To: vehicle design
Subject: kick-off, driverless fixture transporter

A customer moves tooling fixtures along an assembly line with forklifts, which block the aisles. He needs a battery-driven driverless vehicle (AGV) that follows the line's 50 mm magnetic floor tape and takes the fixtures with it. We expect to build 40 a year, in project lots.

The fixtures weigh up to 3,500 kg and stand on their own wheels. Each couples by four upright pins, 2,075 mm apart along the vehicle and 824 mm across, which need 30 mm holes. The fixture's frame passes 550 mm above the floor, from the vehicle's leading end to 40 mm past the rear pins. Its legs leave 1,250 mm between them. The vehicle may be 3.8 m long.

Speed is 0.6 m/s with the full load. The vehicle must also travel squarely sideways into stations. Floors are indoor concrete, dry and at times dusty, with hollows of 5 mm and slopes up to 1 %. It works an eight-hour shift on one charge, driving for a third of that time. The plant's chargers are 24 V.

It must detect people on every side, with safety functions to performance level d, and stop within 1 m from full speed. An emergency stop must be in reach at both ends, and the fixture's own stop buttons must plug in.

With a flat battery, two people must be able to push the empty vehicle clear, with up to 500 N between them. For that reason it may weigh 390 kg at most, ready to run.

We have the usual means of a special-vehicle builder: sheet metal, welding, machining, painting and electrical assembly. Outside suppliers do castings, mouldings, gears, springs and circuit boards, and sell us drives, hydraulics and controls.

---

**Pull, grip and weight**

The fixture rolls on its own wheels, so the vehicle is a tractor that happens to sit underneath. I take a rolling resistance of 0.02 and a start at 0.1 m/s². For 3,890 kg that is 3,890 × (0.196 + 0.1) ≈ 1,150 N. A 1 % slope adds 382 N.

The hard part is that a 390 kg vehicle weighs only 3,826 N, and some of that must stay on whatever steadies the frame. I put 1,350 N on each of two driven wheels, 71 % of the weight. Each then needs a grip of 575 / 1,350 = 0.43 on the level and 0.57 up the slope. I would not count on more than 0.4 from polyurethane, so the tread is siped rubber of 70 Shore A. I assume 0.8 on dry concrete and 0.5 on dust, both to be tested.

**Moving sideways**

One steered drive wheel with fixed rear wheels cannot travel squarely sideways. With swivel casters instead, nothing controls the heading. Two-wheeled differential bogies could do it, but they need four traction motors, gearboxes and brakes, and mass is already short. I choose two single-wheel steer-and-drive modules. Side by side between the fixture's legs they would have a very short base for steering a long vehicle, so they stand in tandem on the centre line, 1,490 mm apart. Module B is module A turned half round. Four 160 mm swivel casters steady the frame, and the batteries hang between the modules.

**Keeping the wheels pressed down**

The casters and two rigid drive wheels would not all touch an uneven floor, so each module is sprung. A 400 mm swing arm pivoted at deck height is simple, but the pull would change the wheel load by 575 × 274 / 400 ≈ 390 N, up or down with direction. Instead each module's top plate slides on four upright 20 mm rods, 490 × 240 mm apart, with 15 mm of travel each way.

The rods must take the tipping moment of the pull. The bushings' middle lies 380 mm above the floor and their centres are 45 mm apart, so together they bear 2 × 380 / 45 ≈ 17 times the pull, or 9.8 kN. Plain bushings at a friction of 0.1 would hold back 980 N, so a wheel dropping into a hollow could lose most of its 1,350 N. Ball bushings at 0.004 hold back 39 N.

The drives are limited to 125 Nm, or 1,000 N at the tread. Each rod then bends most at its lower bushing, with 250 N × 357.5 mm ≈ 89 Nm, which is 114 MPa. The rods are pressed into 32 mm square steel bars on the deck. Ties under the deck join the bars in pairs and take their twist.

Each spring gives 6 N/mm and is compressed by 33 mm, so 198 N. Four of them and about 57 kg of module make the 1,350 N. In a 5 mm hollow 1,230 N remain.

**Traction and steering**

At 0.6 m/s a 250 mm wheel turns at 46 rpm. A 2,950 rpm motor with a 64:1 planetary gearbox fits that. It gives 1.6 × 64 × 0.9 = 92 Nm, against 72 Nm needed on the level. The gearbox nests in the wheel and its bearings carry it.

Turning a standing wheel scrubs its 70 mm tread: 0.8 × 1,350 N × 17.5 mm ≈ 19 Nm. A 90 W worm gearmotor of 120:1 drives a 30-tooth pinion on a 90-tooth ring gear and gives 49 Nm. The worm holds the angle without a brake. A kingpin with two spaced bearings would take height. One crossed roller ring, 80 × 120 × 16 mm, carries thrust and tipping and sits inside the ring gear. Steering covers 90° each way, with a pin in a groove as the stop at 95°.

The motor brakes are set to 1.2 Nm, or 614 N at each tread. That asks for a grip of 0.46, or 0.50 in a 5 mm hollow, which a dusty floor only just gives.

**Pushing it with a flat battery**

Releasing the brakes is not enough, because the worm keeps the wheels at their last heading. A hand pump therefore lifts both modules by 15 mm through four flat cylinders. Each module needs 4 × 288 + 559 = 1,711 N, or 0.86 kN a cylinder, about 8 bar on a 38 mm bore.

**Frame and housings**

The rim is 60.3 × 2.9 mm tube with bought weld elbows, around a 4 mm laser-cut deck. An 8 mm deck would add some 60 kg. The deck's seam falls in the battery opening, so only two strips of 49 mm need joining. At 40 a year I saw, laser-cut, fold, weld and turn, and make no moulds or press tools. Frame and carrier parts are S235, the cabinet's folded sheets DC01 and the gears C45 with hardened teeth.

The cabinet lies flat on posts behind the fixture's space, with the console and push handle beyond it. Its open lid stops 11 mm short of that space.

**Power, cables and seeing people**

Two 12 V, 120 Ah batteries hold 2.88 kWh. Steady rolling takes 763 N × 0.6 m/s = 458 W, or about 610 W at 75 % efficiency. A third of a shift at that and 38 W for the open brakes, plus 62 W throughout, uses about 2.2 kWh.

One conduit runs to each module and ends in four plugs under the top plate, so a module comes off without a lead being cut. From there a 750 mm wrapped loop follows the steering.

Four safety scanners hang under the corners. Each sees one end and one whole flank, so each flank is seen from both ends. At each end one scanner has the lead to the cabinet, and the other is linked to it. Each module has one tape sensor on its outer side, so whichever module leads has its sensor ahead of its wheel.

**Assembly and service**

The frame is welded and powder-coated first. Casters, battery bay and hydraulics follow. Each module is built on the bench with its bars on its rods and lowered onto the deck. The deck holes have play, so the module sets the bars' spacing before their nuts are tightened. Cabinet, hoses and conduits come next, and the batteries last, from above.

**Check against the brief**

- Length 3,400 mm of 3,800, width 1,000 mm at the rim and 1,100 mm at the handle, between legs 1,250 mm apart: met.
- Under the fixture: met. The posts of the low end's stop buttons are highest, at 525 mm of the 550; the spring caps reach 485 mm.
- Pins: met, with 30 mm holes at 2,075 × 824 mm. They may reach 40 mm below the deck at most, because a conduit passes under one rear hole.
- 3,500 kg at 0.6 m/s: met by calculation on a dry floor, also up 1 % in a 5 mm hollow (766 / 1,230 = 0.62).
- The same slope on dust: missed. It needs 0.57 and I count on 0.5, so dusty floors must be level with a full load. Even there a start in a 5 mm hollow takes 0.47. To climb on dust, the controller needs a setting, not yet in the model, that starts at 0.02 m/s²: 3,890 × 0.314 ≈ 1,221 N, or a grip of 0.50 in a hollow. That leaves nothing to spare, so slopes must be swept before a full load climbs them, unless a test on dust shows more grip. I ask the buyer whether he can sweep them; if not, the treads need more load or grip. Wet or oily floors are excluded.
- Sideways travel: met by calculation, to be tested with a load. Rated torque pulls 2 × 92 / 0.125 = 1,472 N against 1,150 N. Beyond 30° of steering the drives keep to rated torque so that the casters stay down (tipping 427 Nm, held by 1,558 N × 0.305 m = 475 Nm), which makes a loaded start up a slope gentler.
- Tape following: to be tested. The trailing module has no sensor ahead and is steered by calculation.
- Shift on one 24 V charge: to be tested. The 2.2 kWh come close to the 2.3 kWh that lead gives at 80 % discharge. Starts, steering and ageing come on top and must be worked out; if they don't fit, it needs larger batteries.
- The plant's 24 V chargers: the voltage fits. Their plugs must have pilot contacts for the charge relay, and the fuse is 35 A, so I ask the buyer for both details.
- Stopping: down 1 %, the brakes and rolling resistance give 0.41 m/s², so 0.44 m, plus 0.3 m for a reaction time of 0.5 s. Met by calculation, to be tested.
- Detection to performance level d: missed beside a coupled fixture, otherwise to be validated. With two scanners alone, a caster that swings outward would shade a narrow strip beside the rim, and a coupled fixture's legs part of both flanks. A scanner loses the strip only toward its far end, where the flank's other scanner sees it; what a leg still hides has to be worked out for each fixture. Scanners that face each other may disturb each other and stop the vehicle needlessly, which is to be tested.
- Emergency stops at both ends and a socket for the fixture's: missed at the low end, otherwise met, with the console's button at 0.81 m. Under the rim the two buttons there would sit only 222 mm above the floor, so they stand on posts at 500 mm, about as high as the fixture's 550 mm allows. That is still under the usual 0.6 m, so their reach is to be tried with a fixture coupled. The buyer must say whether 500 mm will do; otherwise the posts must rise when no fixture is coupled, and each fixture needs a button at that end. An empty vehicle has none on its flanks.
- Pushing by hand: met by calculation. Rolling takes about 85 N, and 500 N on the handle bends its posts with about 27 MPa at worst, when it acts at one elbow.
- Mass 390 kg: missed. My sum of the pieces is about 434 kg without cables and hoses, to be weighed. The excess adds about 1 % to the pull worked out above. I ask the buyer whether it may stand, as pushing stays easy; if not, lithium batteries must replace the 66 kg of lead as a first step, at a higher price and only if the plant's chargers suit them. They save some 40 kg, 85 % of it off the front casters, whose 490 N shrink to about 155 N, less than a loaded start up the slope lifts. The rear casters must then move back, and beyond 30° of steering the torque must stay below the rated, or the lighter vehicle tips. Some 394 kg plus cables and hoses would still remain, so steel parts must get lighter too.
- 40 a year: met, with welding fixtures and drilling jigs but no moulds or press tools.

**Open points**

Not yet in the model that follows:

- The slow start for dusty slopes, an answer to what each fixture's legs still hide and, unless the buyer accepts the mass, lighter batteries, lighter steel parts and moved casters: all hold up its release.
- Unless the buyer accepts the low end's stop buttons at 500 mm, posts that rise and a button on each fixture; unless he can sweep the slopes, treads with more load or grip. These hold it up too.

design.py (build123d, millimetres) builds the pieces and their assembly, and ends with product, the parts list, where each made piece names the folder of its shop programs. Its other words: bodies: what moves as one, the first standing still; joins: how the copies of a body hold; joints: a tree, each at 0 in the pose drawn; stops: copies that meet at the end of a range; loops: pins that close a linkage; couples: gears, screws, belts and cables; rolls: how it runs on the floor; springs: their two ends; cables: drawn only; order: each copy with the way it comes from, and how far; show: about six seconds of the product at work; along: threaded on before the wire is fixed; carries: the load of its use; yearly: how many are made in a year; spec: the ratings, loads, sizes and flows of such a product; drives: what moves each axis; tools: tool points with their payload. Part 1 of 5:

FILE: design.py
"""Fixture transport AGV: a welded deck on four casters, moved by two sprung steer-and-drive modules in tandem.

X runs from the low end to the cabinet, Y across, Z up. Module B is module A turned half round.
"""
import math
from collections import namedtuple

from build123d import *


# ---------------------------------------------------------------- welded frame
LENGTH, WIDTH = 3400, 1100
TUBE_D, TUBE_WALL, ELBOW_R = 60.3, 2.9, 76  # EN 10220 tube, EN 10253 elbows
RIM_X0, RIM_Y, RIM_Z = 30, 470, 278
RIM_X1 = LENGTH - RIM_X0
SIDE_TUBE_L, END_TUBE_L = RIM_X1 - RIM_X0 - 2 * ELBOW_R, 2 * (RIM_Y - ELBOW_R)
VENT_D = 6
DECK_Z, DECK_T, DECK_INSET, DECK_SEAM_X = 274, 4, 29.9, 1325
UNDER_Z = DECK_Z - DECK_T
CROSS, CROSS_WALL, CROSS_L, CROSS_XS = 40, 2, 840, (234, 920, 1724, 2422, 3060)  # one beside each lift cylinder and clear of the sockets' holes
SOCKET_D, SOCKET_WALL, SOCKET_H, SOCKET_XS, SOCKET_Y, SOCKET_HOLE = 48.3, 2.6, 28, (310, 2385), 412, 30
RAIL_W, RAIL_H, RAIL_WALL, RAIL_X0, RAIL_L, RAIL_Y, RAIL_Z = 60, 40, 2, 2500, 760, 258, 562
POST_XS, POST_L = (2668, 3150), RAIL_Z - DECK_Z
HANDLE_Z, HANDLE_Y, END_POST_Y = 596, WIDTH / 2 - RIM_X0, 300
HANDLE_L, END_POST_L, COPE_LAND = 2 * (HANDLE_Y - ELBOW_R), HANDLE_Z - RIM_Z, 12
END_POST_VENT_Z = 60
GUSSET_L, GUSSET_H, GUSSET_TOE = 120, 190, 8
PLUG_D, PLUG_W, PLUG_VENT_D = 54.4, 38, 4
GROMMET_HOLE, GROMMETS, SPARE_HOLE_AT = 20, [(150, 90), (112, -260), (112, 260)], (553, -364)  # for the front scanner's lead and the two stop buttons'
DECK_WAY, DECK_WAYS, WALL_WAY = (100, 56), [(2976, -404), (2222, -404), (410, 404)], (200, 60)  # slots for conduits and wires
TWIN_WAY, TWIN_WAY_AT = (124, 80), (2706, 356)  # for two conduits side by side
CONDUIT_D, CONDUIT_BORE, LOOP_D = 28.5, 23, 20  # corrugated conduit NW 23; spiral wrap
CLIP_T, CLIP_W, CLIP_TAB, CLIP_PILOT_D, CLIP_YS = 3, 16, 12, 4, (-340, 340, 406)
STOP_CLIP_YS = (0, CLIP_YS[1])  # the stop buttons' leads, under the first cross member

# ---------------------------------------------------------------- casters, ploughs, scanners
CASTER_XS, CASTER_Y, CASTER_H, CASTER_TRAIL = (808, 2850), 360, 200, 55
CASTER_D, CASTER_W, CASTER_RIM_D = 160, 50, 136
CASTER_BEAD = (142, 20)  # keys the tread to the rim
CASTER_PLATE, CASTER_HOLES = (135, 110, 6), (105, 80)
BLOCK_W, BLOCK_H, BLOCK_WALL, BLOCK_L = 140, UNDER_Z - CASTER_H, 4, 110
SHEET_T = 2
PLOUGH_SCREW_YS = (-370, -125, 125, 370)
FRONT_PLOUGH_X, FRONT_PLOUGH_W, FRONT_PLOUGH_SCREW = 94, 770, -16
FRONT_PLOUGH = [(-30, -SHEET_T / 2), (0, -SHEET_T / 2), (0, -125), (-50, -170), (-50, -240), (-72, -240)]
REAR_PLOUGH_X, REAR_PLOUGH_W, REAR_PLOUGH_SCREW = 2630, 850, -45
REAR_PLOUGH = [(-60, -SHEET_T / 2), (0, -SHEET_T / 2), (0, -130), (50, -172), (50, -235), (72, -235)]
PLOUGH_WAYS = [(-310, -52), (310, -52)]  # y and z of the conduit windows
BRACKET_T, BRACKET_XS, BRACKET_W, BRACKET_H, BRACKET_FOOT = 3, (106, 3176), 100, 145, 55
BRACKET_SCREWS, BRACKET_SLOT = [(28, -35), (28, 35)], (38, 122, 22)
SCANNER, SCANNER_Z, SCANNER_HOLES = (80, 80, 50), 220, (56, 30)
SCANNER_TURN, SCANNER_AT = 135, (-12, 66)  # the window's middle from the elbow's centre: the housing is flush with the rim, and a swivelling caster shades 22 beyond it at most
HANGER_W, HANGER_NECK = 76, 36
SCANNER_LINK_Y, LINK_CLIP_Y = 22, 170  # the socket that links a second scanner, and the clips for the link's lead
STOP_POST, STOP_X, STOP_Y, STOP_Z = (56, 22, 25), 34, 260, 500  # two stop buttons on posts at the low end, which end 25 under the fixture

# ---------------------------------------------------------------- battery bay
BAY_X, BAY_L, BAY_W, BAY_Z, BAY_LIP, BAY_GAP = 1326, 748, 776, 212, 37, 3
BAY_SCREWS = [(x, y) for x in (1015, 1175, 1470, 1660) for y in (-408, 408)]
BAY_WINDOWS, BAY_WINDOW_W, BAY_WINDOW_R = [(988, 1222), (1268, 1458), (1496, 1672)], 732, 6
BAY_SPARE_HOLES = [(1684, 150), (1684, 280)]
BAY_BAR_X, BAY_BAR_H, BAY_BAR_SNIPE = 1256, 25, 4  # stands on edge from wall to wall behind the tray's lip
BAY_CLIPS = [(1530, 375), (1660, 375)]  # for the battery conduit, under the floor
LIP_CLIP_YS, WALL_CLIP_XS, WALL_LEAD_Z = (-220, 0, 220), (1090, 1300), 258  # for the battery leads, on the tray's front lip and the bay's far wall
TRAY_X, TRAY_L, TRAY_W, TRAY_Z, TRAY_LIP = 1105, 226, 708, 93, 32  # 7 of play for both batteries across
TRAY_SCREW_X = 133
TRAY_SCREWS = [(x, y) for x in (-TRAY_SCREW_X, TRAY_SCREW_X) for y in (-300, 300)]
PACKER, PACKER_Z, PACKER_SCREW_Y = (22, 696, 30), 22, 335
FUSE_Y, FUSE_Z = 290, 148  # on the tray's wall
BATTERY, BATTERY_Y, POLE_AT, POLE_D = (175, 350, 290), 176, (62, 145), 17
BATTERY_EARS, BATTERY_EAR = (118, 110), (32, 22, 4)

# ---------------------------------------------------------------- module: suspension
MODULE_XS = (562, 2052)
OPENING_X0, OPENING_X1, OPENING_W, OPENING_R = -220, 200, 460, 150
GUIDE_X, GUIDE_Y, TRAVEL = 245, 120, 15
BAR, BAR_L, BAR_BOLT_Y = 32, 640, 290
BAR_POCKET, BAR_DECK_HOLE = 24, 14  # the bars float in the deck's holes until their nuts are tight
TIE = (530, 25, 15)
PLATE_Z, PLATE_T, EAR_X, EAR_W = 350, 10, 320, 80
PLATE_TOP = PLATE_Z + PLATE_T
PLATE_WINDOW = (-144, 68, 170)
BOSS_D, BOSS_H = 60, 62
CUP_D, CUP_FLANGE_D, CUP_FLANGE_T, CUP_POCKET_D, CUP_FLOOR, CUP_LIP_D = 41, 48, 6, 31, 77, 21
CUP_LIP_T, CUP_TAIL, CUP_THREAD, CUP_PITCH, CUP_RELIEF, CUP_PEG = 2, 19, 40, 1.5, (37.6, -1, 2), (3, 20.5, 3)
CUP_NUT = (58, 9)  # ISO 2982 KM8
CUP_H = PLATE_T + BOSS_H + CUP_FLANGE_T
PRESS = 0.06  # interference on the diameter
ROD_D, ROD_PRESS, ROD_THREAD = 20, 0.03, 22  # h6 shafting
BUSH_D, BUSH_L, BUSH_PLAY = 32, 45, 0.04  # ISO 10285 ball bushings, two to a rod
CIRCLIP_T, CIRCLIP_GROOVE = 1.2, (33.7, 1.3)  # DIN 472 for a 32 bore
BUSH_Z = CUP_FLOOR - CUP_LIP_T - 2 * BUSH_L
ROD_Z, ROD_TOP = DECK_Z + BAR - BAR_POCKET, PLATE_Z + CUP_FLOOR + TRAVEL
ROD_L = ROD_TOP - ROD_Z
CAP_D, CAP_T, CAP_STEM_D, CAP_TOP = 40, 5, 23, 485
CAP_L = CAP_TOP - ROD_TOP
SPRING_D, SPRING_WIRE, SPRING_COILS, SPRING_FREE = 30, 3, 7, 86  # 1350 N on each wheel with its module's weight, 1230 in a 5 mm hollow; 490 N stay on the front casters
SPRING_L = CAP_TOP - CAP_T - PLATE_Z - CUP_FLOOR
JACK_X, JACK_D, JACK_FLATS, JACK_PORT_Z, JACK_PORT_R = 297, 66, 50, 14, 56
FOOT, FOOT_T, FOOT_SLOT, FOOT_SCREW_Y, FOOT_BOLT_Z, FOOT_BOLT_L = (70, 60, 30), 8, 52, 20, 21, 16
FOOT_X = JACK_X + (FOOT_SLOT - JACK_FLATS) / 2
JACK_H = PLATE_Z - TRAVEL - DECK_Z - FOOT_T
PUMP_AT, PUMP_BASE, PUMP_HOLES = (3060, 135), (220, 110, 14), (190, 80)
BRANCH, BRANCH_PITCH, BRANCH_REACH, BRANCHES = (24, 44, 20), 24, 40, [(2540, 12), (2100, 392), (680, 392)]
PLATE_CLIP = (-168, 110)
PORTS = {"Motor": (-209, 23), "Feedback": (-182, 12), "Control": (-155, 23), "Angle": (-128, 12)}  # x and thread of the sockets under each top plate
PORT_Y, PORT_Z, PORT_XS, PORT_LOW_Z, PORT_FOOT, PORT_PLAY = -20, 330, (-225, -118), 315, 26, 0.4  # their bracket
PORT_SCREWS = [(-215, -36), (-189, -36)]
Connector = namedtuple("Connector", "d back nose grip plug flats nut")  # body diameter; lengths of the socket's back and threaded nose, of the plug's grip on it and of the plug; the panel nut
CONNECTORS = {23: Connector(26, 22, 18, 10, 60, 27, 4), 12: Connector(15, 16, 14, 8, 42, 15, 3)}  # M23 x 1, and M12 x 1 to IEC 61076-2-101

# ---------------------------------------------------------------- module: steering
GEAR_MODULE, RING_TEETH, PINION_TEETH, BACKLASH = 2.5, 90, 30, 0.12
PINION_X = GEAR_MODULE * (RING_TEETH + PINION_TEETH) / 2
STEER_RANGE, STEER_STOP, WORM_RATIO = 90, 95, 120
NIP = 0.2  # each ring of the slewing bearing is gripped before the faces round it meet
ADAPTER_TOP, ADAPTER_RECESS = 300, 1.8
SLEW_BORE, SLEW_D, SLEW_W, SLEW_Z = 80, 120, 16, ADAPTER_TOP - ADAPTER_RECESS  # crossed roller ring RB 8016
SEAT_PLAY = 0.03
HUB_D, HUB_BORE, HUB_PILOT_D, HUB_PILOT_H, HUB_PCD = 92, 30, 44, 5, 66
HUB_H = PLATE_Z - SLEW_Z - NIP
HUB_THREAD, RETAINER_THREAD, RING_THREAD, RETAINER_PLAY, RELIEF_W = 18, 13, 17, 0.1, 2
RETAINER_T, RETAINER_PILOT_H, RETAINER_PCD, ANGLE_SENSOR_D = 6, 4, 60, 18
RING_Z, RING_BODY_D, RING_BODY_H, RING_H, RING_BORE, RING_PCD = ADAPTER_TOP + NIP, 170, 16, 41, 108, 145
RING_RECESS_D, RING_RECESS_H = 160, 14
GROOVE_R, GROOVE_W, GROOVE_H, STOP_ANGLE, HOME_ANGLE, STOP_PIN = 92, 16, 9, 226, 128, (10, 26)
GROOVE_HALF = STEER_STOP - math.degrees((GROOVE_W - STOP_PIN[0]) / 2 / GROOVE_R)
HOME_Z = RING_Z + RING_H + 1  # half the sensor's range over the gear
PINION_Z, PINION_FACE, PINION_H, PINION_HUB_D, PINION_WASHER_D = 315, 27, 37, 36, 28
SHAFT_D, KEY, KEY_L, KEYWAY_TO = 18, 6, 28, 11.8  # DIN 6885 key
SHAFT_HOLE = 44
SEAT_X0, SEAT_X1, SEAT_W, SEAT_T = -52, 57, 124, 4
SEAT_BOLTS, WORM_PCD = [(43, -46), (43, 46), (-38, -50)], 84
WORM_Y, WORM_Z, STEER_MOTOR_D, STEER_MOTOR_X0, STEER_MOTOR_X1 = 45, 46, 84, -160, -56
BOX_AT, BOX, BOX_LID_H, BOX_WALL, BOX_SCREW_X, BOX_POSTS = (-39, -92), (132, 84, 42), 14, 3, 55, (118, 70)
BOARD, BOARD_HOLES, BOARD_Z = (96, 56, 1.6), (86, 46), 8
PLUGS = {"Supply": (-35, 20), "Signals": (0, 20), "Steering in": (26, 20), "Steering motor": (26, 6), "Brake": (-35, -22), "Tape sensor": (-23, -22),
         "Steering encoder": (-2, -22), "Centre sensor": (26, -22)}  # pin 1 of the board's headers
BOX_GLAND_Y, BOX_GLAND_Z, BOX_GLAND_BORE, BOX_GLAND_L = 14, 26, 10.4, 24
MOTOR_CABLE, CONTROL_CABLE, SIGNAL_CABLE, ANGLE_CABLE, SENSOR_LEAD, BATTERY_LEAD = 11, 9, 6, 5, 4, 9  # outside diameters

# ---------------------------------------------------------------- module: carrier and wheel
HEAD, HEAD_Z, HEAD_R = (160, 200, 10), 280, 5
HEAD_SCREWS, HEAD_DOWELS, DOWEL = (96, 152), [(-20, -84), (20, 76)], (8, 18)
HEAD_CLIP = (-72, -92)  # on top of the slew adapter
WHEEL_D, WHEEL_W, WHEEL_HUB_D, WHEEL_HUB_BORE, WHEEL_WEB, BAND_PRESS = 250, 70, 205, 181, 14, 0.08
AXLE_Z = WHEEL_D / 2
OUTPUT_PCD, OUTPUT_SCREWS = 112, 5
OUTPUT_PILOT, OUTPUT_D, OUTPUT_T, PILOT_SHORT = 40, 130, 13, 2  # the gearbox's output flange
HUB_CAP_D, HUB_CAP_H, HUB_CAP_GAP = 86, 13, 0.3
CHEEK_Y, CHEEK_T, CHEEK_W, CHEEK_R, CHEEK_BORE, CHEEK_PCD = 45, 15, 132, 85, 110, 140
SIDE_T, SIDE_Y, SIDE_HIGH_Z, SIDE_LOW_Z = 8, 94, 240, 195
ARCH_R, ARCH_Z = 118, 215
WHEEL_RATIO, MOTOR_D, MOTOR_L, MOTOR_FLANGE_T, BRAKE_L = 64, 120, 78, 10, 30
ENCODER_L, MOTOR_SOCKET_ANGLE = 18, 200
MOTOR_SOCKETS = {"Motor": (82, 105, 23), "Brake": (64, 155, 12), "Feedback": (36, 177, 12)}  # radius of the tip, place along the axle, thread
ARM_T, ARM_W, ARM_REACH, ARM_SCREW_Y, ARM_SCREW_Z, ARM_TOP, ARM_KNEE_Z, ARM_LOW_Z = 4, 80, 92, 25, 263, 275, 238, 33
TAPE_SENSOR, TAPE_Z, TAPE_SCREW_Y, TAPE_SOCKET_L = (25, 165, 35), 47, 28, 12

# ---------------------------------------------------------------- cabinet and console
THIN_T = 1.5
PAD_H, PAD_INSET = 30, 8
CABINET_X, CABINET_L, CABINET_W, CABINET_H, CABINET_LIP = 2840, 600, 760, 194, 40
CABINET_Z = RAIL_Z + RAIL_H + PAD_H
CABINET_BOLT_XS, NUT_WAY = (2590, 3070), 22
LID_H, LID_GAP, LID_SHORT = 17, 4, 3  # the lid ends short of the console
LID_RELIEF = 1  # the flange behind the pivot is this much shorter, and swings clear of the cabinet's lip
LID_TOP = CABINET_Z + CABINET_H + LID_GAP + LID_H
PIVOT_X, PIVOT_DROP, PIVOT_D, PIVOT_PLAY, KNUCKLE_R, LID_OPEN = -292, 10, 4, 0.2, 4.5, 100
KNUCKLE, KNUCKLE_BACK, KNUCKLE_Y, HINGE_PIN_L, LUG_Y = (16, 8), 5, 367.5, 16, 376.5  # each lug runs between a knuckle and the lid's flange
STAY_TOP, STAY_BOTTOM, STAY_Y, STAY_EYE_T, STAY_SHOULDER = (70, -17), (168, -180), 322, 5, 6  # x and z from the lid's pivot
STAY_LUG, STAY_FOOT, STAY_SCREW_X, STAY_THREAD = (50, 8, 5), (36, 12, 32), 11, 12
SEAL_W, SEAL_SIZE = 12, (556, 740)
LOCK_X, LOCK_Y, LOCK_DROP, CAM_L, CAM_W, CAM_SQUARE, LOCK_FLATS = 222, 280, 22.5, 50, 20, 8, 20
CAM_WING, CAM_WING_Y, CAM_RAMP = (24, 18), 14, 12
PANEL_HOLE, PANEL_NOTCH = 22.5, (3.2, 24.1)  # IEC 60947-5-1 mounting hole with its key notch
GLAND_X0, GLAND_PITCH, GLAND_Y, GLAND_HOLE, GLAND_BORE, GLAND_L, INSERT_L = -40, 49, 335, 25.5, 17, 42, 12
GLANDS = [(GLAND_X0 + k * GLAND_PITCH, -GLAND_Y) for k in range(5)]
SCANNER_GLAND, STOP_GLAND, SMALL_GLAND_HOLE = (GLAND_X0 + GLAND_PITCH, GLAND_Y), (GLAND_X0 + 2 * GLAND_PITCH, GLAND_Y), 16.5  # M16
FITTINGS, FITTING_HOLE, FITTING_L, FITTING_GRIP = [(GLAND_X0 + k * GLAND_PITCH, GLAND_Y) for k in (0, 3)], 32.5, 40, 28  # M32 conduit fittings
ANTENNA_X, ANTENNA_Z = 248, 153
PANEL, PANEL_T, STANDOFFS, STANDOFF_D, STANDOFF_H = (490, 600), 5, (460, 400), 7.1, 12
PANEL_Z = CABINET_Z + STANDOFF_H + PANEL_T
TRACTION_DRIVE, TRACTION_DRIVES, TRACTION_HOLES = (100, 150, 50), [(-150, -210), (-150, 210)], (76, 136)
STEER_DRIVE, STEER_DRIVES, STEER_HOLES = (80, 110, 40), [(-150, -62), (-150, 62)], (56, 96)
CONTACTORS, EAR_PITCH = [(-10, -130), (-10, -30)], 72
DIN_X, DIN_L, DIN_SCREW_YS = 140, 540, (-255, 0, 255)  # EN 60715 rail
POWER_RAIL_AT, POWER_RAIL_L, POWER_RAIL_SCREW_YS = (-10, 160), 260, (-115, 115)
TERMINAL_STEP, STEP_HEIGHT, END_STOP, DECK_PITCH = 16, 0.7, 10, 5.2
# The widths of the power terminals: 35 mm2 feed and minus, 14 x 51 fuse holders, blade fuse terminals, 10 and 4 mm2 returns
POWER_WAYS = {"feed": 16, "traction B": 27, "steering B": 8, "steering A": 8, "traction A": 27, "control": 8, "charge": 27,
              "traction B return": 10, "steering B return": 6, "steering A return": 6, "traction A return": 10, "control return": 6, "charge return": 10, "minus": 16}
# How many double-deck terminals each group takes, two ways to a terminal; a module's control cable has 13 cores
SIGNAL_WAYS = {"24 V": 5, "0 V": 5, "CAN": 2, "module B": 7, "module A": 7, "spare": 4}
CONTROL_CORES = 13
RAIL_DEVICES = {"Controller": ((DIN_X, -200), (100, 120, 80)), "Safety controller": ((DIN_X, -90), (100, 90, 110)), "Converter": ((DIN_X, -15), (110, 50, 105)), "Radio": ((DIN_X, 35), (95, 35, 85)),
                "Terminal block": ((DIN_X, 160), (80, DECK_PITCH * sum(SIGNAL_WAYS.values()) + 2 * END_STOP, 62)),
                "Charge relay": ((POWER_RAIL_AT[0], 52), (85, 36, 68)), "Fuse block": ((POWER_RAIL_AT[0], 178), (90, sum(POWER_WAYS.values()) + 2 * END_STOP, 72))}  # place and size
CONSOLE_X, CONSOLE_L, CONSOLE_BASE_H = CABINET_X + CABINET_L / 2, 120, 30
HOOD_FRONT, HOOD_BACK, HOOD_FLANGE, HOOD_SKIRT = 123, 176, 16, 26
HOOD_Z = CABINET_Z + CONSOLE_BASE_H
HOOD_SLOPE = math.degrees(math.atan2(HOOD_BACK - HOOD_FRONT, CONSOLE_L - THIN_T))
CONSOLE_SCREW_Y, CONSOLE_SCREW_Z, CONSOLE_WAY_Z, CLINCH_D = 300, 16, 105, 6.4
CHEEK_SCREW = (20, 159)  # x and z on the console's cheek
CONSOLE_LUG_T, CONSOLE_LUG_R, CONSOLE_LUG_FOOT = 6, 5, (134, 156)
BUTTON_YS, DISPLAY_Y, DISPLAY = (-120, -180, -240, -300), 205, (84, 130, 16)
FRONT_Z, ISOLATOR_Y, CHARGE_Y, SOUNDER_Y, FIXTURE_Y = 65, -70, 20, 90, 140  # the devices on the console's front face
FLANGE_T, FLANGE_RIM, FLANGE_PLAY = 8, 8, 1  # of the isolator and the charging socket
ISOLATOR_D, ISOLATOR_L, ISOLATOR_HOLES, STUD_PITCH, STUD_L = 56, 36, 56, 32, 18  # two M8 studs
CHARGE_D, CHARGE_L, CHARGE_HOLES, CHARGE_POLE_Y, CHARGE_PILOT_X, CHARGE_POST_L = 42, 40, 44, 11, 13, 10
LUG_W, LUG_T, LUG_L, LUG_TURN = 15, 2.5, 32, 60  # DIN 46235 lugs for M8; the charging lead's lies on the battery lead's, turned aside
FIXTURE_NOSE = (5, 17)

# ---------------------------------------------------------------- threads and fasteners
PITCH = {3: 0.5, 4: 0.7, 5: 0.8, 6: 1, 8: 1.25, 10: 1.5}
CLEAR = {3: 3.4, 4: 4.5, 5: 5.5, 6: 6.6, 8: 9, 10: 11}
TAP_DRILL = {3: 2.5, 4: 3.3, 5: 4.2, 6: 5, 8: 6.8, 10: 8.5}
FLATS = {4: 7, 5: 8, 6: 10, 8: 13, 10: 16, 12: 18}
CAP_HEAD = {4: 7, 5: 8.5, 6: 10, 8: 13, 10: 16}
KEY_SIZE = {4: 3, 5: 4, 6: 5, 8: 6, 10: 8}
SINK = 2.24  # ISO 10642 head over thread diameter
LEAD_IN = 0.5
UP = (Align.CENTER, Align.CENTER, Align.MIN)
DOWN = (Align.CENTER, Align.CENTER, Align.MAX)


def polar(radius, angle):
    return radius * math.cos(math.radians(angle)), radius * math.sin(math.radians(angle))


def bolt_circle(pcd, count, start=0):
    return [polar(pcd / 2, start + k * 360 / count) for k in range(count)]


def corners(size, at=(0, 0)):
    return [(at[0] + i * size[0] / 2, at[1] + j * size[1] / 2) for i in (-1, 1) for j in (-1, 1)]


def on_face(z, points, under=False):
    """Hole places on a level face; under: the face looks down."""
    return Locations(*[Location((x, y, z), (180 * under, 0, 0)) for x, y in points])


def tapped_hole(d, depth):
    Hole(d / 2, depth)
    Hole(TAP_DRILL[d] / 2, depth + 3 * PITCH[d])


def sunk_hole(d):
    CounterSinkHole(CLEAR[d] / 2, SINK * d / 2, counter_sink_angle=90)


def turned_section(profile):
    """The half section of a round piece from its (radius, z) corners."""
    with BuildSketch(Plane.XZ) as section:
        Polygon(*profile, align=None)
    return section.sketch


def bent_section(points, t):
    """The section, in XZ, of a sheet whose middle runs through the points; the inside radius is one thickness."""
    with BuildSketch(Plane.XZ) as section:
        with BuildLine():
            FilletPolyline(*points, radius=1.5 * t)
        trace(line_width=t)
    return section.sketch


def box_section(w, h, wall):
    with BuildSketch() as section:
        RectangleRounded(w, h, 2 * wall)
        RectangleRounded(w - 2 * wall, h - 2 * wall, wall, mode=Mode.SUBTRACT)
    return section.sketch


def tube_section(d=TUBE_D, wall=TUBE_WALL):
    with BuildSketch() as section:
        Circle(d / 2)
        Circle(d / 2 - wall, mode=Mode.SUBTRACT)
    return section.sketch


def fold_pan(length, width, height, t, lip_x=0, lip_y=0):
    """Adds a folded pan that stands on z = 0. Its lips are turned outward."""
    for span, other, lip, turn, side_gap in ((length, width, lip_x, 0, 0), (width, length, lip_y, 90, t + 0.3)):
        wall, top = span / 2 - t / 2, height - t / 2 * bool(lip)
        half = [(wall, t / 2), (wall, top)] + [(span / 2 + lip, top)] * bool(lip)
        section = bent_section([(-x, z) for x, z in half[::-1]] + half, t)
        extrude(section.rotate(Axis.Z, turn), other / 2 - 2 * t, both=True)
        with Locations(Rot(0, 0, turn)), Locations((-wall, 0, 2 * t), (wall, 0, 2 * t)):
            Box(t, other - 2 * side_gap, height - 2 * t - 2 * t * bool(lip), align=UP)


def tip_radius(teeth):
    return GEAR_MODULE * (teeth + 2) / 2


def tooth_gaps(teeth):
    """What the hob takes out between involute spur teeth at 20 degrees; the first tooth stands on +X."""
    pitch_r = GEAR_MODULE * teeth / 2
    base_r, root_r, out_r = pitch_r * math.cos(math.radians(20)), pitch_r - 1.25 * GEAR_MODULE, tip_radius(teeth) + 0.3

    def roll(r):
        pressure = math.acos(min(base_r / r, 1))
        return math.tan(pressure) - pressure

    def half_gap(r):
        return math.degrees((math.pi * GEAR_MODULE / 2 + BACKLASH) / (2 * pitch_r) - roll(pitch_r) + roll(r))

    radii = [root_r + (out_r - root_r) * k / 5 for k in range(6)]
    left, right = ([polar(r, side * half_gap(r)) for r in radii] for side in (-1, 1))
    with BuildSketch() as gap:
        with BuildLine():
            Spline(*left)
            Line(left[-1], right[-1])
            Spline(*right[::-1])
            Line(right[0], left[0])
        make_face()
    return Sketch([gap.face().rotate(Axis.Z, (k + 0.5) * 360 / teeth) for k in range(teeth)])


def clip_ring(d):
    """The middle of a P-clip's ring: out from its screw, and down from the face that it is screwed to."""
    return d / 2 + CLIP_TAB, d / 2 + CLIP_T


def hexagon(flats, z=0):
    with BuildSketch(Plane.XY.offset(z)) as section:
        RegularPolygon(flats / 2, 6, major_radius=False)
    return section.sketch


# ================================================================ welded frame
def make_side_tube():
    with BuildPart() as tube:
        extrude(Plane.YZ * tube_section(), SIDE_TUBE_L / 2, both=True)
    return tube.part


def make_end_tube():
    with BuildPart() as tube:
        extrude(Plane.XZ * tube_section(), END_TUBE_L / 2, both=True)
        with on_face(-TUBE_D / 2, [(0, -END_POST_Y), (0, END_POST_Y)], under=True):
            Hole(VENT_D / 2, 2 * TUBE_WALL)
    return tube.part


def make_handle_tube():
    with BuildPart() as tube:
        extrude(Plane.XZ * tube_section(), HANDLE_L / 2, both=True)
        with on_face(-TUBE_D / 2, [(0, -END_POST_Y), (0, END_POST_Y)], under=True):
            Hole(VENT_D / 2, 2 * TUBE_WALL)
    return tube.part


def make_elbow():
    with BuildPart() as elbow:
        revolve(Plane.XZ * Pos(ELBOW_R, 0) * tube_section(), Axis.Z, 90)
    return elbow.part


def make_handle_plug():
    with BuildPart() as plug:
        with BuildSketch():
            Circle(PLUG_D / 2)
            Rectangle(PLUG_D + 2, PLUG_W, mode=Mode.INTERSECT)
        extrude(amount=DECK_T)
        Hole(PLUG_VENT_D / 2)
    return plug.part


def make_end_post():
    """Coped to the rim below and the handle above, whose axes lie at z = 0 and END_POST_L."""
    with BuildPart() as post:
        extrude(Pos(0, 0, COPE_LAND) * tube_section(), END_POST_L - 2 * COPE_LAND)
        with Locations(Plane.XZ), Locations((0, 0), (0, END_POST_L)):
            Hole(TUBE_D / 2)
        with Locations(Plane.YZ.offset(TUBE_D / 2)), Locations((0, END_POST_VENT_Z)):
            Hole(VENT_D / 2, 2 * TUBE_WALL)
    return post.part


def make_gusset():
    with BuildPart() as gusset:
        with BuildSketch():
            Polygon((0, 0), (0, GUSSET_H), (-GUSSET_TOE, GUSSET_H), (-GUSSET_L, GUSSET_TOE), (-GUSSET_L, 0), align=None)
        extrude(amount=DECK_T, dir=(0, 0, 1))
    return gusset.part


def make_cabinet_post():
    with BuildPart() as post:
        extrude(tube_section(), POST_L)
    return post.part


def make_cabinet_rail():
    with BuildPart() as rail:
        extrude(Plane.YZ * box_section(RAIL_W, RAIL_H, RAIL_WALL), RAIL_L)
        with on_face(0, [(x - RAIL_X0, 0) for x in CABINET_BOLT_XS]):
            Hole(CLEAR[8] / 2)
        for d, xs in ((VENT_D, POST_XS), (NUT_WAY, CABINET_BOLT_XS)):
            with on_face(-RAIL_H / 2, [(x - RAIL_X0, 0) for x in xs], under=True):
                Hole(d / 2, 2 * RAIL_WALL)
    return rail.part


CROSS_PILOTS = [(0, y) for y in sorted({*CLIP_YS, *STOP_CLIP_YS, -LINK_CLIP_Y, LINK_CLIP_Y})]


def make_cross_member():
    with BuildPart() as member:
        extrude(Plane.XZ * box_section(CROSS, CROSS, CROSS_WALL), CROSS_L / 2, both=True)
        with on_face(-CROSS / 2, CROSS_PILOTS, under=True):
            Hole(CLIP_PILOT_D / 2, 2 * CROSS_WALL)
    return member.part


def make_socket():
    with BuildPart() as socket:
        extrude(tube_section(SOCKET_D, SOCKET_WALL), SOCKET_H)
    return socket.part


MODULES = [Location((x, 0, 0), (0, 0, turn)) for x, turn in zip(MODULE_XS, (0, 180))]
CASTERS = [(x, y) for x in CASTER_XS for y in (-CASTER_Y, CASTER_Y)]
CASTER_BOLTS = [p for at in CASTERS for p in corners(CASTER_HOLES, at)]
BAR_BOLTS = [p for x in MODULE_XS for p in corners((2 * GUIDE_X, 2 * BAR_BOLT_Y), (x, 0))]
JACK_SCREWS = [p for x in MODULE_XS for p in corners((2 * FOOT_X, 2 * FOOT_SCREW_Y), (x, 0))]
SOCKETS = [(x, y) for x in SOCKET_XS for y in (-SOCKET_Y, SOCKET_Y)]
PUMP_BOLTS = corners(PUMP_HOLES, PUMP_AT)
PLOUGH_SCREWS = [(x, y) for x in (FRONT_PLOUGH_X + FRONT_PLOUGH_SCREW, REAR_PLOUGH_X + REAR_PLOUGH_SCREW) for y in PLOUGH_SCREW_YS]
DECK_BRACKET_SCREWS = [(at + x, y) for at in BRACKET_XS for x, y in BRACKET_SCREWS]


def deck_section(x0, x1):
    """The deck inside the rim between x0 and x1, with the battery bay, the wheel openings and all holes."""
    with BuildSketch() as deck:
        with Locations((LENGTH / 2, 0)):
            RectangleRounded(RIM_X1 - RIM_X0 - 2 * DECK_INSET, 2 * (RIM_Y - DECK_INSET), ELBOW_R - DECK_INSET)
        with Locations((BAY_X, 0)):
            RectangleRounded(BAY_L + 2 * BAY_GAP, BAY_W + 2 * BAY_GAP, BAY_GAP, mode=Mode.SUBTRACT)
        with BuildSketch(mode=Mode.PRIVATE) as opening:
            with Locations(((OPENING_X0 + OPENING_X1) / 2, 0)):
                Rectangle(OPENING_X1 - OPENING_X0, OPENING_W)
            fillet(opening.vertices().group_by(Axis.X)[0], OPENING_R)
            fillet(opening.vertices().group_by(Axis.X)[-1], 10)
        with Locations(*MODULES):
            add(opening.sketch, mode=Mode.SUBTRACT)
        for d, points in ((CLEAR[10], CASTER_BOLTS), (BAR_DECK_HOLE, BAR_BOLTS), (CLEAR[8], BAY_SCREWS + PUMP_BOLTS), (SOCKET_HOLE, SOCKETS), (GROMMET_HOLE, [*GROMMETS, SPARE_HOLE_AT]),
                          (CLEAR[6], JACK_SCREWS + PLOUGH_SCREWS + DECK_BRACKET_SCREWS)):
            with Locations(*points):
                Circle(d / 2, mode=Mode.SUBTRACT)
        with Locations(*DECK_WAYS):
            SlotOverall(*DECK_WAY, mode=Mode.SUBTRACT)
        with Locations(TWIN_WAY_AT):
            SlotOverall(*TWIN_WAY, mode=Mode.SUBTRACT)
        with Locations(((x0 + x1) / 2, 0)):
            Rectangle(x1 - x0, WIDTH, mode=Mode.INTERSECT)
    return deck.sketch


def make_front_deck():
    with BuildPart() as deck:
        extrude(deck_section(0, DECK_SEAM_X), DECK_T)
    return deck.part


def make_rear_deck():
    with BuildPart() as deck:
        extrude(deck_section(DECK_SEAM_X, LENGTH), DECK_T)
    return deck.part


# ================================================================ under the deck
def make_caster_block():
    """Its top wall is bolted to the deck and its bottom wall to the caster, so that no bolt spans the hollow."""
    with BuildPart() as block:
        extrude(Plane.XZ * box_section(BLOCK_W, BLOCK_H, BLOCK_WALL), BLOCK_L / 2, both=True)
        with on_face(0, corners(CASTER_HOLES)):
            Hole(CLEAR[10] / 2)
    return block.part


def make_caster_plate():
    """Mounting plate, upper race and kingpin; z = 0 is the floor."""
    with BuildPart() as plate:
        with BuildSketch(Plane.XY.offset(CASTER_H)):
            RectangleRounded(*CASTER_PLATE[:2], 10)
            with Locations(*corners(CASTER_HOLES)):
                Circle(CLEAR[10] / 2, mode=Mode.SUBTRACT)
        extrude(amount=-CASTER_PLATE[2])
        revolve(turned_section([(0, 194), (46, 194), (46, 186), (10, 186), (10, 174), (18, 174), (18, 169), (0, 169)]), Axis.Z)
    return plate.part


def make_caster_fork():
    """Ahead of a crease each leg is pressed out into a cone that runs up to the swivel's head."""
    with BuildPart() as fork:
        for x, z, length, width in ((0, 174.05, 47.5, 47.4), (18, 150, 26, 40), (30, 105, 8, 30)):
            with BuildSketch(Plane.XY.offset(z)), Locations((x, 0)):
                Ellipse(length, width)
        loft(ruled=True)
        split(bisect_by=Plane.XZ.offset(29))
        with BuildSketch(Plane.XZ.offset(27)) as leg:
            Polygon((-46, 185.95), (-46, 176), (0, 150), (40, 72), (55, 62), (72, 70), (80, 100), (80, 156), (104, 158), (104, 185.95), align=None)
            fillet(leg.vertices().filter_by(lambda v: v.Y < 155), 12)
            with Locations((58, 170), (94, 170)):
                Circle(4, mode=Mode.SUBTRACT)
        extrude(amount=4, dir=(0, -1, 0))
        with BuildSketch(Plane.XZ.offset(31)):
            with Locations((CASTER_TRAIL, CASTER_D / 2)):
                RegularPolygon(FLATS[12] / 2, 6, major_radius=False)
        extrude(amount=7)
        mirror(about=Plane.XZ)
        with BuildSketch(Plane.XY.offset(174.05)):
            Circle(48)
            with Locations((40, 0)):
                Rectangle(80, 62)
            Circle(10.03, mode=Mode.SUBTRACT)
        extrude(amount=11.9)
        with Locations(Plane.XZ), Locations((CASTER_TRAIL, CASTER_D / 2)):
            Cylinder(10, 56)
    return fork.part


def make_caster_wheel():
    with BuildPart() as wheel:
        Cylinder(CASTER_RIM_D / 2, CASTER_W - 4)
        Cylinder(CASTER_BEAD[0] / 2, CASTER_BEAD[1])
        with BuildSketch(Plane.XY.offset(12)) as dish:
            Circle(CASTER_RIM_D / 2 - 5)
        extrude(dish.sketch, 8 + CASTER_W / 2, mode=Mode.SUBTRACT)
        with BuildSketch(Plane.XY.offset(2)):
            with PolarLocations(0, 5):
                Polygon((0, 0), polar(80, -18), polar(80, 18), align=None)
            Circle(CASTER_RIM_D / 2 - 5, mode=Mode.INTERSECT)
            Circle(20, mode=Mode.SUBTRACT)
        extrude(amount=12, mode=Mode.SUBTRACT)
        split(bisect_by=Plane.XY)
        mirror(about=Plane.XY)
        Cylinder(24, 53.8)
        for face in (Plane.XY, -Plane.XY):
            extrude(face.offset(24) * tube_section(40, 7), 3, mode=Mode.SUBTRACT)  # the bearing's seal lies back in the hub
        Hole(10.03)
    return wheel.part


def make_caster_tyre():
    with BuildPart() as tyre:
        extrude(tube_section(CASTER_D, (CASTER_D - CASTER_RIM_D) / 2), CASTER_W / 2, both=True)
        fillet(tyre.edges().filter_by(GeomType.CIRCLE).group_by(SortBy.RADIUS)[-1], 6)
        Cylinder(CASTER_BEAD[0] / 2, CASTER_BEAD[1], mode=Mode.SUBTRACT)
    return tyre.part


def make_front_plough():
    with BuildPart() as plough:
        extrude(bent_section(FRONT_PLOUGH, SHEET_T), FRONT_PLOUGH_W / 2, both=True)
        with on_face(0, [(FRONT_PLOUGH_SCREW, y) for y in PLOUGH_SCREW_YS]):
            Hole(CLEAR[6] / 2, 2 * SHEET_T)
    return plough.part


def make_rear_plough():
    with BuildPart() as plough:
        extrude(bent_section(REAR_PLOUGH, SHEET_T), REAR_PLOUGH_W / 2, both=True)
        with on_face(0, [(REAR_PLOUGH_SCREW, y) for y in PLOUGH_SCREW_YS]):
            Hole(CLEAR[6] / 2, 2 * SHEET_T)
        with BuildSketch(Plane.YZ), Locations(*PLOUGH_WAYS):
            SlotOverall(*WALL_WAY)
        extrude(amount=SHEET_T, both=True, mode=Mode.SUBTRACT)
    return plough.part


def make_deck_bracket():
    with BuildPart() as bracket:
        extrude(bent_section([(BRACKET_FOOT, BRACKET_T / 2), (0, BRACKET_T / 2), (0, BRACKET_H)], BRACKET_T), BRACKET_W / 2, both=True)
        with on_face(0, BRACKET_SCREWS):
            Hole(CLEAR[6] / 2)
        y, z, length = BRACKET_SLOT
        with BuildSketch(Plane.YZ), Locations((-y, z), (y, z)):
            SlotOverall(length, CLEAR[6], rotation=90)
        extrude(amount=BRACKET_T, both=True, mode=Mode.SUBTRACT)
    return bracket.part


def make_scanner_hanger():
    """A tab welded under the deck's corner; its neck stands inboard, clear of the rim. The origin is the middle of the scanner's back, y is up."""
    with BuildPart() as hanger:
        with BuildSketch():
            RectangleRounded(HANGER_W, SCANNER[2], 5)
            with Locations((HANGER_W / 2, 0)):
                Rectangle(HANGER_NECK, UNDER_Z - SCANNER_Z, align=(Align.MAX, Align.MIN))
        extrude(amount=-DECK_T)
        Hole(GROMMET_HOLE / 2)
        with Locations((-SCANNER_LINK_Y, 0), (SCANNER_LINK_Y, 0)):
            Hole(7)  # on both sides, as two of the hangers are turned over
        with Locations(*corners(SCANNER_HOLES)):
            Hole(CLEAR[5] / 2)
    return hanger.part


def make_scanner():
    """Its back lies on x = 0, with the plug in the middle of it."""
    with BuildPart() as scanner:
        Box(*SCANNER, align=(Align.MIN, Align.CENTER, Align.CENTER))
        fillet(scanner.edges().filter_by(Axis.Z).group_by(Axis.X)[-1], SCANNER[1] / 2 - 1)
        with Locations(Plane.YZ):
            Cylinder(8, 14, align=DOWN)
            with Locations((SCANNER_LINK_Y, 0)):
                Cylinder(6, 14, align=DOWN)  # links a second scanner
            with Locations(*corners(SCANNER_HOLES)):
                Hole(2.5, 10)
    return scanner.part


def make_scanner_window():
    with BuildPart() as window:
        Cone(28, 36, 45, align=DOWN)
    return window.part


def make_stop_post():
    """A folded channel, open to the rear and coped to the end tube. The origin is the button's middle on the outer face, x is down."""
    (width, depth, rise), t, down = STOP_POST, BRACKET_T, STOP_Z - RIM_Z
    half, foot = (width - t) / 2, down - COPE_LAND
    with BuildPart() as post:
        section = bent_section([(-half, -depth), (-half, -t / 2), (half, -t / 2), (half, -depth)], t)
        extrude(Pos((foot - rise) / 2, 0) * section.rotate(Axis.Z, 90), (foot + rise) / 2, both=True)
        with Locations(Plane.XZ), Locations((down, STOP_X - RIM_X0)):
            Hole(TUBE_D / 2)
        Hole(PANEL_HOLE / 2, 2 * t)
        Box(PANEL_NOTCH[1] - PANEL_HOLE / 2, PANEL_NOTCH[0], 4 * t, align=(Align.MAX, Align.CENTER, Align.CENTER), mode=Mode.SUBTRACT)
    return post.part


def make_grommet(hole=GROMMET_HOLE, bore=12, t=DECK_T):
    with BuildPart() as grommet:
        r = hole / 2
        revolve(turned_section([(bore / 2, -2), (r + 1, -2), (r + 1, 0), (r, 0), (r, t), (r + 3, t), (r + 3, t + 2), (bore / 2, t + 2)]), Axis.Z)
    return grommet.part


def make_edge_trim(way, t, corner=None):
    """Lines a slot, or a window with that corner radius, in a sheet that lies from z = 0 to t."""
    with BuildPart() as trim:
        for z, height, over in ((-2, 2, 1), (0, t, 0), (t, 2, 3)):
            with BuildSketch(Plane.XY.offset(z)):
                for grow, mode in ((over, Mode.ADD), (-2, Mode.SUBTRACT)):
                    if corner:
                        RectangleRounded(way[0] + 2 * grow, way[1] + 2 * grow, corner + grow, mode=mode)
                    else:
                        SlotOverall(way[0] + 2 * grow, way[1] + 2 * grow, mode=mode)
            extrude(amount=height)
    return trim.part


def make_conduit_clip(d):
    """Its tab lies under z = 0; the conduit runs along X."""
    reach, drop = clip_ring(d)
    with BuildPart() as clip:
        with BuildSketch(Plane.YZ):
            with Locations((-6, 0)):
                Rectangle(reach + 6, CLIP_T, align=(Align.MIN, Align.MAX))
            with Locations((reach, -drop)):
                Circle(drop - 0.2)
                Circle(d / 2, mode=Mode.SUBTRACT)
        extrude(amount=CLIP_W / 2, both=True)
        Hole(CLEAR[5] / 2)
    return clip.part


# ================================================================ battery bay
LIP_CLIPS = [(-TRAY_SCREW_X, y) for y in LIP_CLIP_YS]
WALL_CLIPS = [(x, WALL_LEAD_Z - clip_ring(d)[0]) for x, d in zip(WALL_CLIP_XS, (BATTERY_LEAD, LOOP_D))]  # the first holds the minus lead, the second both leads
LEAD_WINDOW = BAY_WINDOWS[1]


def make_bay_frame():
    with BuildPart() as frame:
        fold_pan(BAY_L, BAY_W, DECK_Z + SHEET_T - BAY_Z, SHEET_T, lip_y=BAY_LIP)
        with BuildSketch():
            for x0, x1 in BAY_WINDOWS:
                with Locations(((x0 + x1) / 2 - BAY_X, 0)):
                    RectangleRounded(x1 - x0, BAY_WINDOW_W, BAY_WINDOW_R)
            for d, x0, points in ((CLEAR[6], TRAY_X, TRAY_SCREWS), (CLEAR[5], TRAY_X, LIP_CLIPS), (CLEAR[6], 0, BAY_SPARE_HOLES), (CLIP_PILOT_D, 0, BAY_CLIPS)):
                with Locations(*[(x0 - BAY_X + x, y) for x, y in points]):
                    Circle(d / 2)
        extrude(amount=SHEET_T, mode=Mode.SUBTRACT)
        with on_face(0, [(x - BAY_X, y) for x, y in BAY_SCREWS]):
            Hole(CLEAR[8] / 2)
        with Locations(Plane.XZ.offset(-BAY_W / 2)), Locations(*[(x - BAY_X, z - BAY_Z) for x, z in WALL_CLIPS]):
            Hole(CLEAR[5] / 2, 2 * SHEET_T)
    return frame.part


def make_bay_bar():
    """Welded to the bay's floor and both its walls, it carries the tray's rear lip. x lies across the vehicle, y is up; the snipes clear the bends."""
    with BuildPart() as bar:
        with BuildSketch() as outline:
            Rectangle(BAY_W - 2 * SHEET_T - 0.6, BAY_BAR_H, align=(Align.CENTER, Align.MIN))
            chamfer(outline.vertices().group_by(Axis.Y)[0], BAY_BAR_SNIPE)
        extrude(amount=DECK_T)
    return bar.part


def make_battery_tray():
    with BuildPart() as tray:
        fold_pan(TRAY_L, TRAY_W, BAY_Z + 2 * SHEET_T - TRAY_Z, SHEET_T, lip_x=TRAY_LIP)
        for d, points in ((6, TRAY_SCREWS), (5, LIP_CLIPS)):
            with on_face(0, points):
                Hole(CLEAR[d] / 2)
        with Locations(Plane.YZ), Locations((-PACKER_SCREW_Y, PACKER_Z), (PACKER_SCREW_Y, PACKER_Z)):
            Hole(CLEAR[6] / 2)
        with Locations(Plane.YZ.offset(TRAY_L / 2)), Locations(*[(FUSE_Y + side * EAR_PITCH / 2, FUSE_Z - TRAY_Z) for side in (-1, 1)]):
            Hole(CLEAR[4] / 2, 2 * SHEET_T)
    return tray.part


def make_battery_packer():
    with BuildPart() as packer:
        Box(*PACKER)
        with Locations(Plane.YZ), Locations((-PACKER_SCREW_Y, 0), (PACKER_SCREW_Y, 0)):
            Hole(3)
    return packer.part

def make_battery():
    length, width, height = BATTERY
    with BuildPart() as battery:
        with BuildSketch():
            RectangleRounded(length - 3, width - 3, 6)
        extrude(amount=height - 22)
        with BuildSketch(Plane.XY.offset(height)):
            RectangleRounded(length, width, 6)
        extrude(amount=-22)
        with Locations((0, 0, height)):
            with Locations(*[(-6, side * y) for side in (-1, 1) for y in (32, 84, 136)]):
                Cylinder(19, 8, align=UP)
            with Locations((-6, 0)):
                Cylinder(11, 5, align=UP)  # the charge indicator
            with Locations((POLE_AT[0], -POLE_AT[1]), POLE_AT):
                Cylinder(POLE_D / 2, 18, align=UP)
        (ear_x, ear_y), (base, rise, thick) = (size / 2 for size in BATTERY_EARS), BATTERY_EAR
        for x in (side * ear_x + gap for side in (-1, 1) for gap in (-3 - thick, 3)):
            with BuildSketch(Plane.YZ.offset(x)), Locations((-ear_y, height), (ear_y, height)):
                Trapezoid(base, rise, 63, align=(Align.CENTER, Align.MIN))
            extrude(amount=thick)
        for side in (-1, 1):
            with BuildLine(Plane.XY.offset(height + 13)) as handle:
                FilletPolyline((-ear_x, side * ear_y), (-ear_x, side * 6), (ear_x, side * 6), (ear_x, side * ear_y), radius=12)
            with BuildSketch(Plane(handle.line @ 0, z_dir=handle.line % 0)):
                Circle(3.5)
            sweep(path=handle.line)
    return battery.part


def make_pole_clamp():
    with BuildPart() as clamp:
        Cylinder(15, 14, align=UP)
        with Locations((-16, 0)):
            Box(24, 18, 14, align=UP)
        with Locations((-20, 0, 7)):
            Cylinder(5.5, 40, rotation=(90, 0, 0))
        with Locations((17, 0)):
            Box(14, 16, 14, align=UP)
        with Locations((18, 0, 7)):
            Cylinder(3, 34, rotation=(90, 0, 0))  # the clamp bolt, with its head and nut
        extrude(Pos(18, 0, 7) * Rot(90, 0, 0) * hexagon(FLATS[6]), 13, both=True)
        Hole(POLE_D / 2)
    return clamp.part


# ================================================================ suspension
def make_support_bar():
    """The rods are pressed in to the pockets' floors, so that the pockets' walls take their bending."""
    seat = (ROD_D - ROD_PRESS) / 2
    with BuildPart() as bar:
        Box(BAR, BAR_L, BAR, align=UP)
        guides = [(0, -GUIDE_Y), (0, GUIDE_Y)]
        with on_face(0, [(0, -BAR_BOLT_Y), (0, BAR_BOLT_Y)]):
            Hole(CLEAR[10] / 2)
        with on_face(0, guides, under=True):
            sunk_hole(10)
        with on_face(BAR, guides):
            CounterSinkHole(seat, seat + LEAD_IN, BAR_POCKET, 90)
    return bar.part


def make_bar_tie():
    """Under the deck from one support bar's bolt to the other's; it holds both bars level, and takes the twist that traction puts on them."""
    with BuildPart() as tie:
        Box(*TIE, align=DOWN)
        with on_face(0, [(-GUIDE_X, 0), (GUIDE_X, 0)]):
            Hole(CLEAR[10] / 2)
    return tie.part


def make_guide_rod():
    with BuildPart() as rod:
        Cylinder(ROD_D / 2, ROD_L, align=UP)
        chamfer(rod.edges().filter_by(GeomType.CIRCLE), 1)
        with Locations(Rot(180, 0, 0), Pos(0, 0, ROD_L)):
            tapped_hole(10, ROD_THREAD)
    return rod.part


def make_spring_cap():
    """z = 0 is its top. The stem guides the spring and stops the module's rise."""
    r, stem, c = CAP_D / 2, CAP_STEM_D / 2, LEAD_IN
    with BuildPart() as cap:
        revolve(turned_section([(0, 0), (r - 1, 0), (r, -1), (r, -CAP_T), (stem, -CAP_T), (stem, c - CAP_L), (stem - c, -CAP_L), (0, -CAP_L)]), Axis.Z)
        sunk_hole(10)
    return cap.part


def make_spring():
    with BuildPart() as spring:
        extrude(tube_section(SPRING_D, SPRING_WIRE), SPRING_L)
    return spring.part


def make_guide_boss():
    r, bore, c = BOSS_D / 2, CUP_D / 2, LEAD_IN
    with BuildPart() as boss:
        revolve(turned_section([(bore, 0), (r, 0), (r, BOSS_H - 2), (r - 2, BOSS_H), (bore + c, BOSS_H), (bore, BOSS_H - c)]), Axis.Z)
    return boss.part


def make_spring_cup():
    """Its nut draws flange, boss and plate together. Two ball bushings lie between its lip and a circlip; the spring seats above the lip."""
    r, flange, under, bore, c = (CUP_D - SEAT_PLAY) / 2, CUP_FLANGE_D / 2, CUP_H - CUP_FLANGE_T, BUSH_D / 2, LEAD_IN
    thread, lip, (relief, low, high) = CUP_THREAD / 2, CUP_FLOOR - CUP_LIP_T, CUP_RELIEF
    with BuildPart() as cup:
        revolve(turned_section([(bore + c, -CUP_TAIL), (thread - 1, -CUP_TAIL), (thread, 1 - CUP_TAIL), (thread, low), (relief / 2, low), (relief / 2, high), (r, high),
                                (r, under), (flange, under), (flange, CUP_H - 1), (flange - 1, CUP_H), (CUP_POCKET_D / 2, CUP_H),
                                (CUP_POCKET_D / 2, CUP_FLOOR), (CUP_LIP_D / 2, CUP_FLOOR), (CUP_LIP_D / 2, lip), (bore, lip), (bore, c - CUP_TAIL)]), Axis.Z)
        with Locations((0, 0, BUSH_Z)):
            Cylinder(CIRCLIP_GROOVE[0] / 2, CIRCLIP_GROOVE[1], align=DOWN, mode=Mode.SUBTRACT)
        with on_face(CUP_H, bolt_circle(2 * CUP_PEG[1], 2)):
            Hole(CUP_PEG[0] / 2, CUP_PEG[2])  # for a pin spanner
    return cup.part


def make_cup_nut():
    with BuildPart() as nut:
        extrude(tube_section(CUP_NUT[0], (CUP_NUT[0] - CUP_THREAD) / 2), -CUP_NUT[1])
        with PolarLocations(CUP_NUT[0] / 2, 4):
            Box(4, 5, CUP_NUT[1], align=DOWN, mode=Mode.SUBTRACT)
    return nut.part


def make_guide_bush():
    """Rolling friction is 0.004 of the 17 times the traction that the bushings bear: 40 N at full pull. The ball tracks are left out"""
    outside = BUSH_D - SEAT_PLAY
    with BuildPart() as bush:
        extrude(tube_section(outside, (outside - ROD_D - BUSH_PLAY) / 2), BUSH_L)
        chamfer(bush.edges().filter_by(GeomType.CIRCLE), LEAD_IN)
    return bush.part


def make_circlip():
    outside = CIRCLIP_GROOVE[0] / 2
    with BuildPart() as circlip:
        with BuildSketch():
            Circle(outside)
            with Locations((0.6, 0)):
                Circle(outside - 2.6, mode=Mode.SUBTRACT)
            with Locations(*[polar(outside - 3.4, angle) for angle in (-22, 22)]):
                Circle(2.6)
                Circle(1.25, mode=Mode.SUBTRACT)
            with Locations((outside, 0)):
                Rectangle(outside, 5.4, mode=Mode.SUBTRACT)
        extrude(amount=CIRCLIP_T)
    return circlip.part


GUIDES = corners((2 * GUIDE_X, 2 * GUIDE_Y))
HUB_SCREWS = bolt_circle(HUB_PCD, 6)
PLATE_SEAT_BOLTS = [(PINION_X + x, y) for x, y in SEAT_BOLTS]
BOX_SCREWS = [(BOX_AT[0] + side * BOX_SCREW_X, BOX_AT[1]) for side in (-1, 1)]
PLATE_CLIPS = [(PLATE_CLIP[0], side * PLATE_CLIP[1]) for side in (-1, 1)]
STOP_AT, HOME_AT = polar(GROOVE_R, STOP_ANGLE), polar(GROOVE_R, HOME_ANGLE)


def top_plate_section():
    with BuildSketch() as outline:
        RectangleRounded(2 * GUIDE_X + BOSS_D, 2 * GUIDE_Y + BOSS_D, BOSS_D / 2)
        RectangleRounded(2 * EAR_X, EAR_W, 10)
        fillet(outline.vertices().filter_by(lambda v: abs(abs(v.X) - GUIDE_X - BOSS_D / 2) + abs(abs(v.Y) - EAR_W / 2) < 0.01), 20)
        with Locations((PLATE_WINDOW[0], 0)):
            RectangleRounded(*PLATE_WINDOW[1:], 8, mode=Mode.SUBTRACT)
        with Locations((PINION_X, 0)):
            Circle(SHAFT_HOLE / 2, mode=Mode.SUBTRACT)
    return outline.sketch


def make_top_plate():
    with BuildPart() as plate:
        extrude(top_plate_section(), PLATE_T)
        with on_face(PLATE_T, GUIDES):
            CounterSinkHole(CUP_D / 2, CUP_D / 2 + LEAD_IN, counter_sink_angle=90)
        with on_face(PLATE_T, HUB_SCREWS):
            sunk_hole(8)
        for d, points in ((HUB_PILOT_D, [(0, 0)]), (8, PLATE_SEAT_BOLTS), (5, PLATE_CLIPS + PORT_SCREWS), (4, BOX_SCREWS), (STOP_PIN[0] - 0.02, [STOP_AT]), (12, [HOME_AT])):
            with on_face(PLATE_T, points):
                Hole(d / 2)
    return plate.part
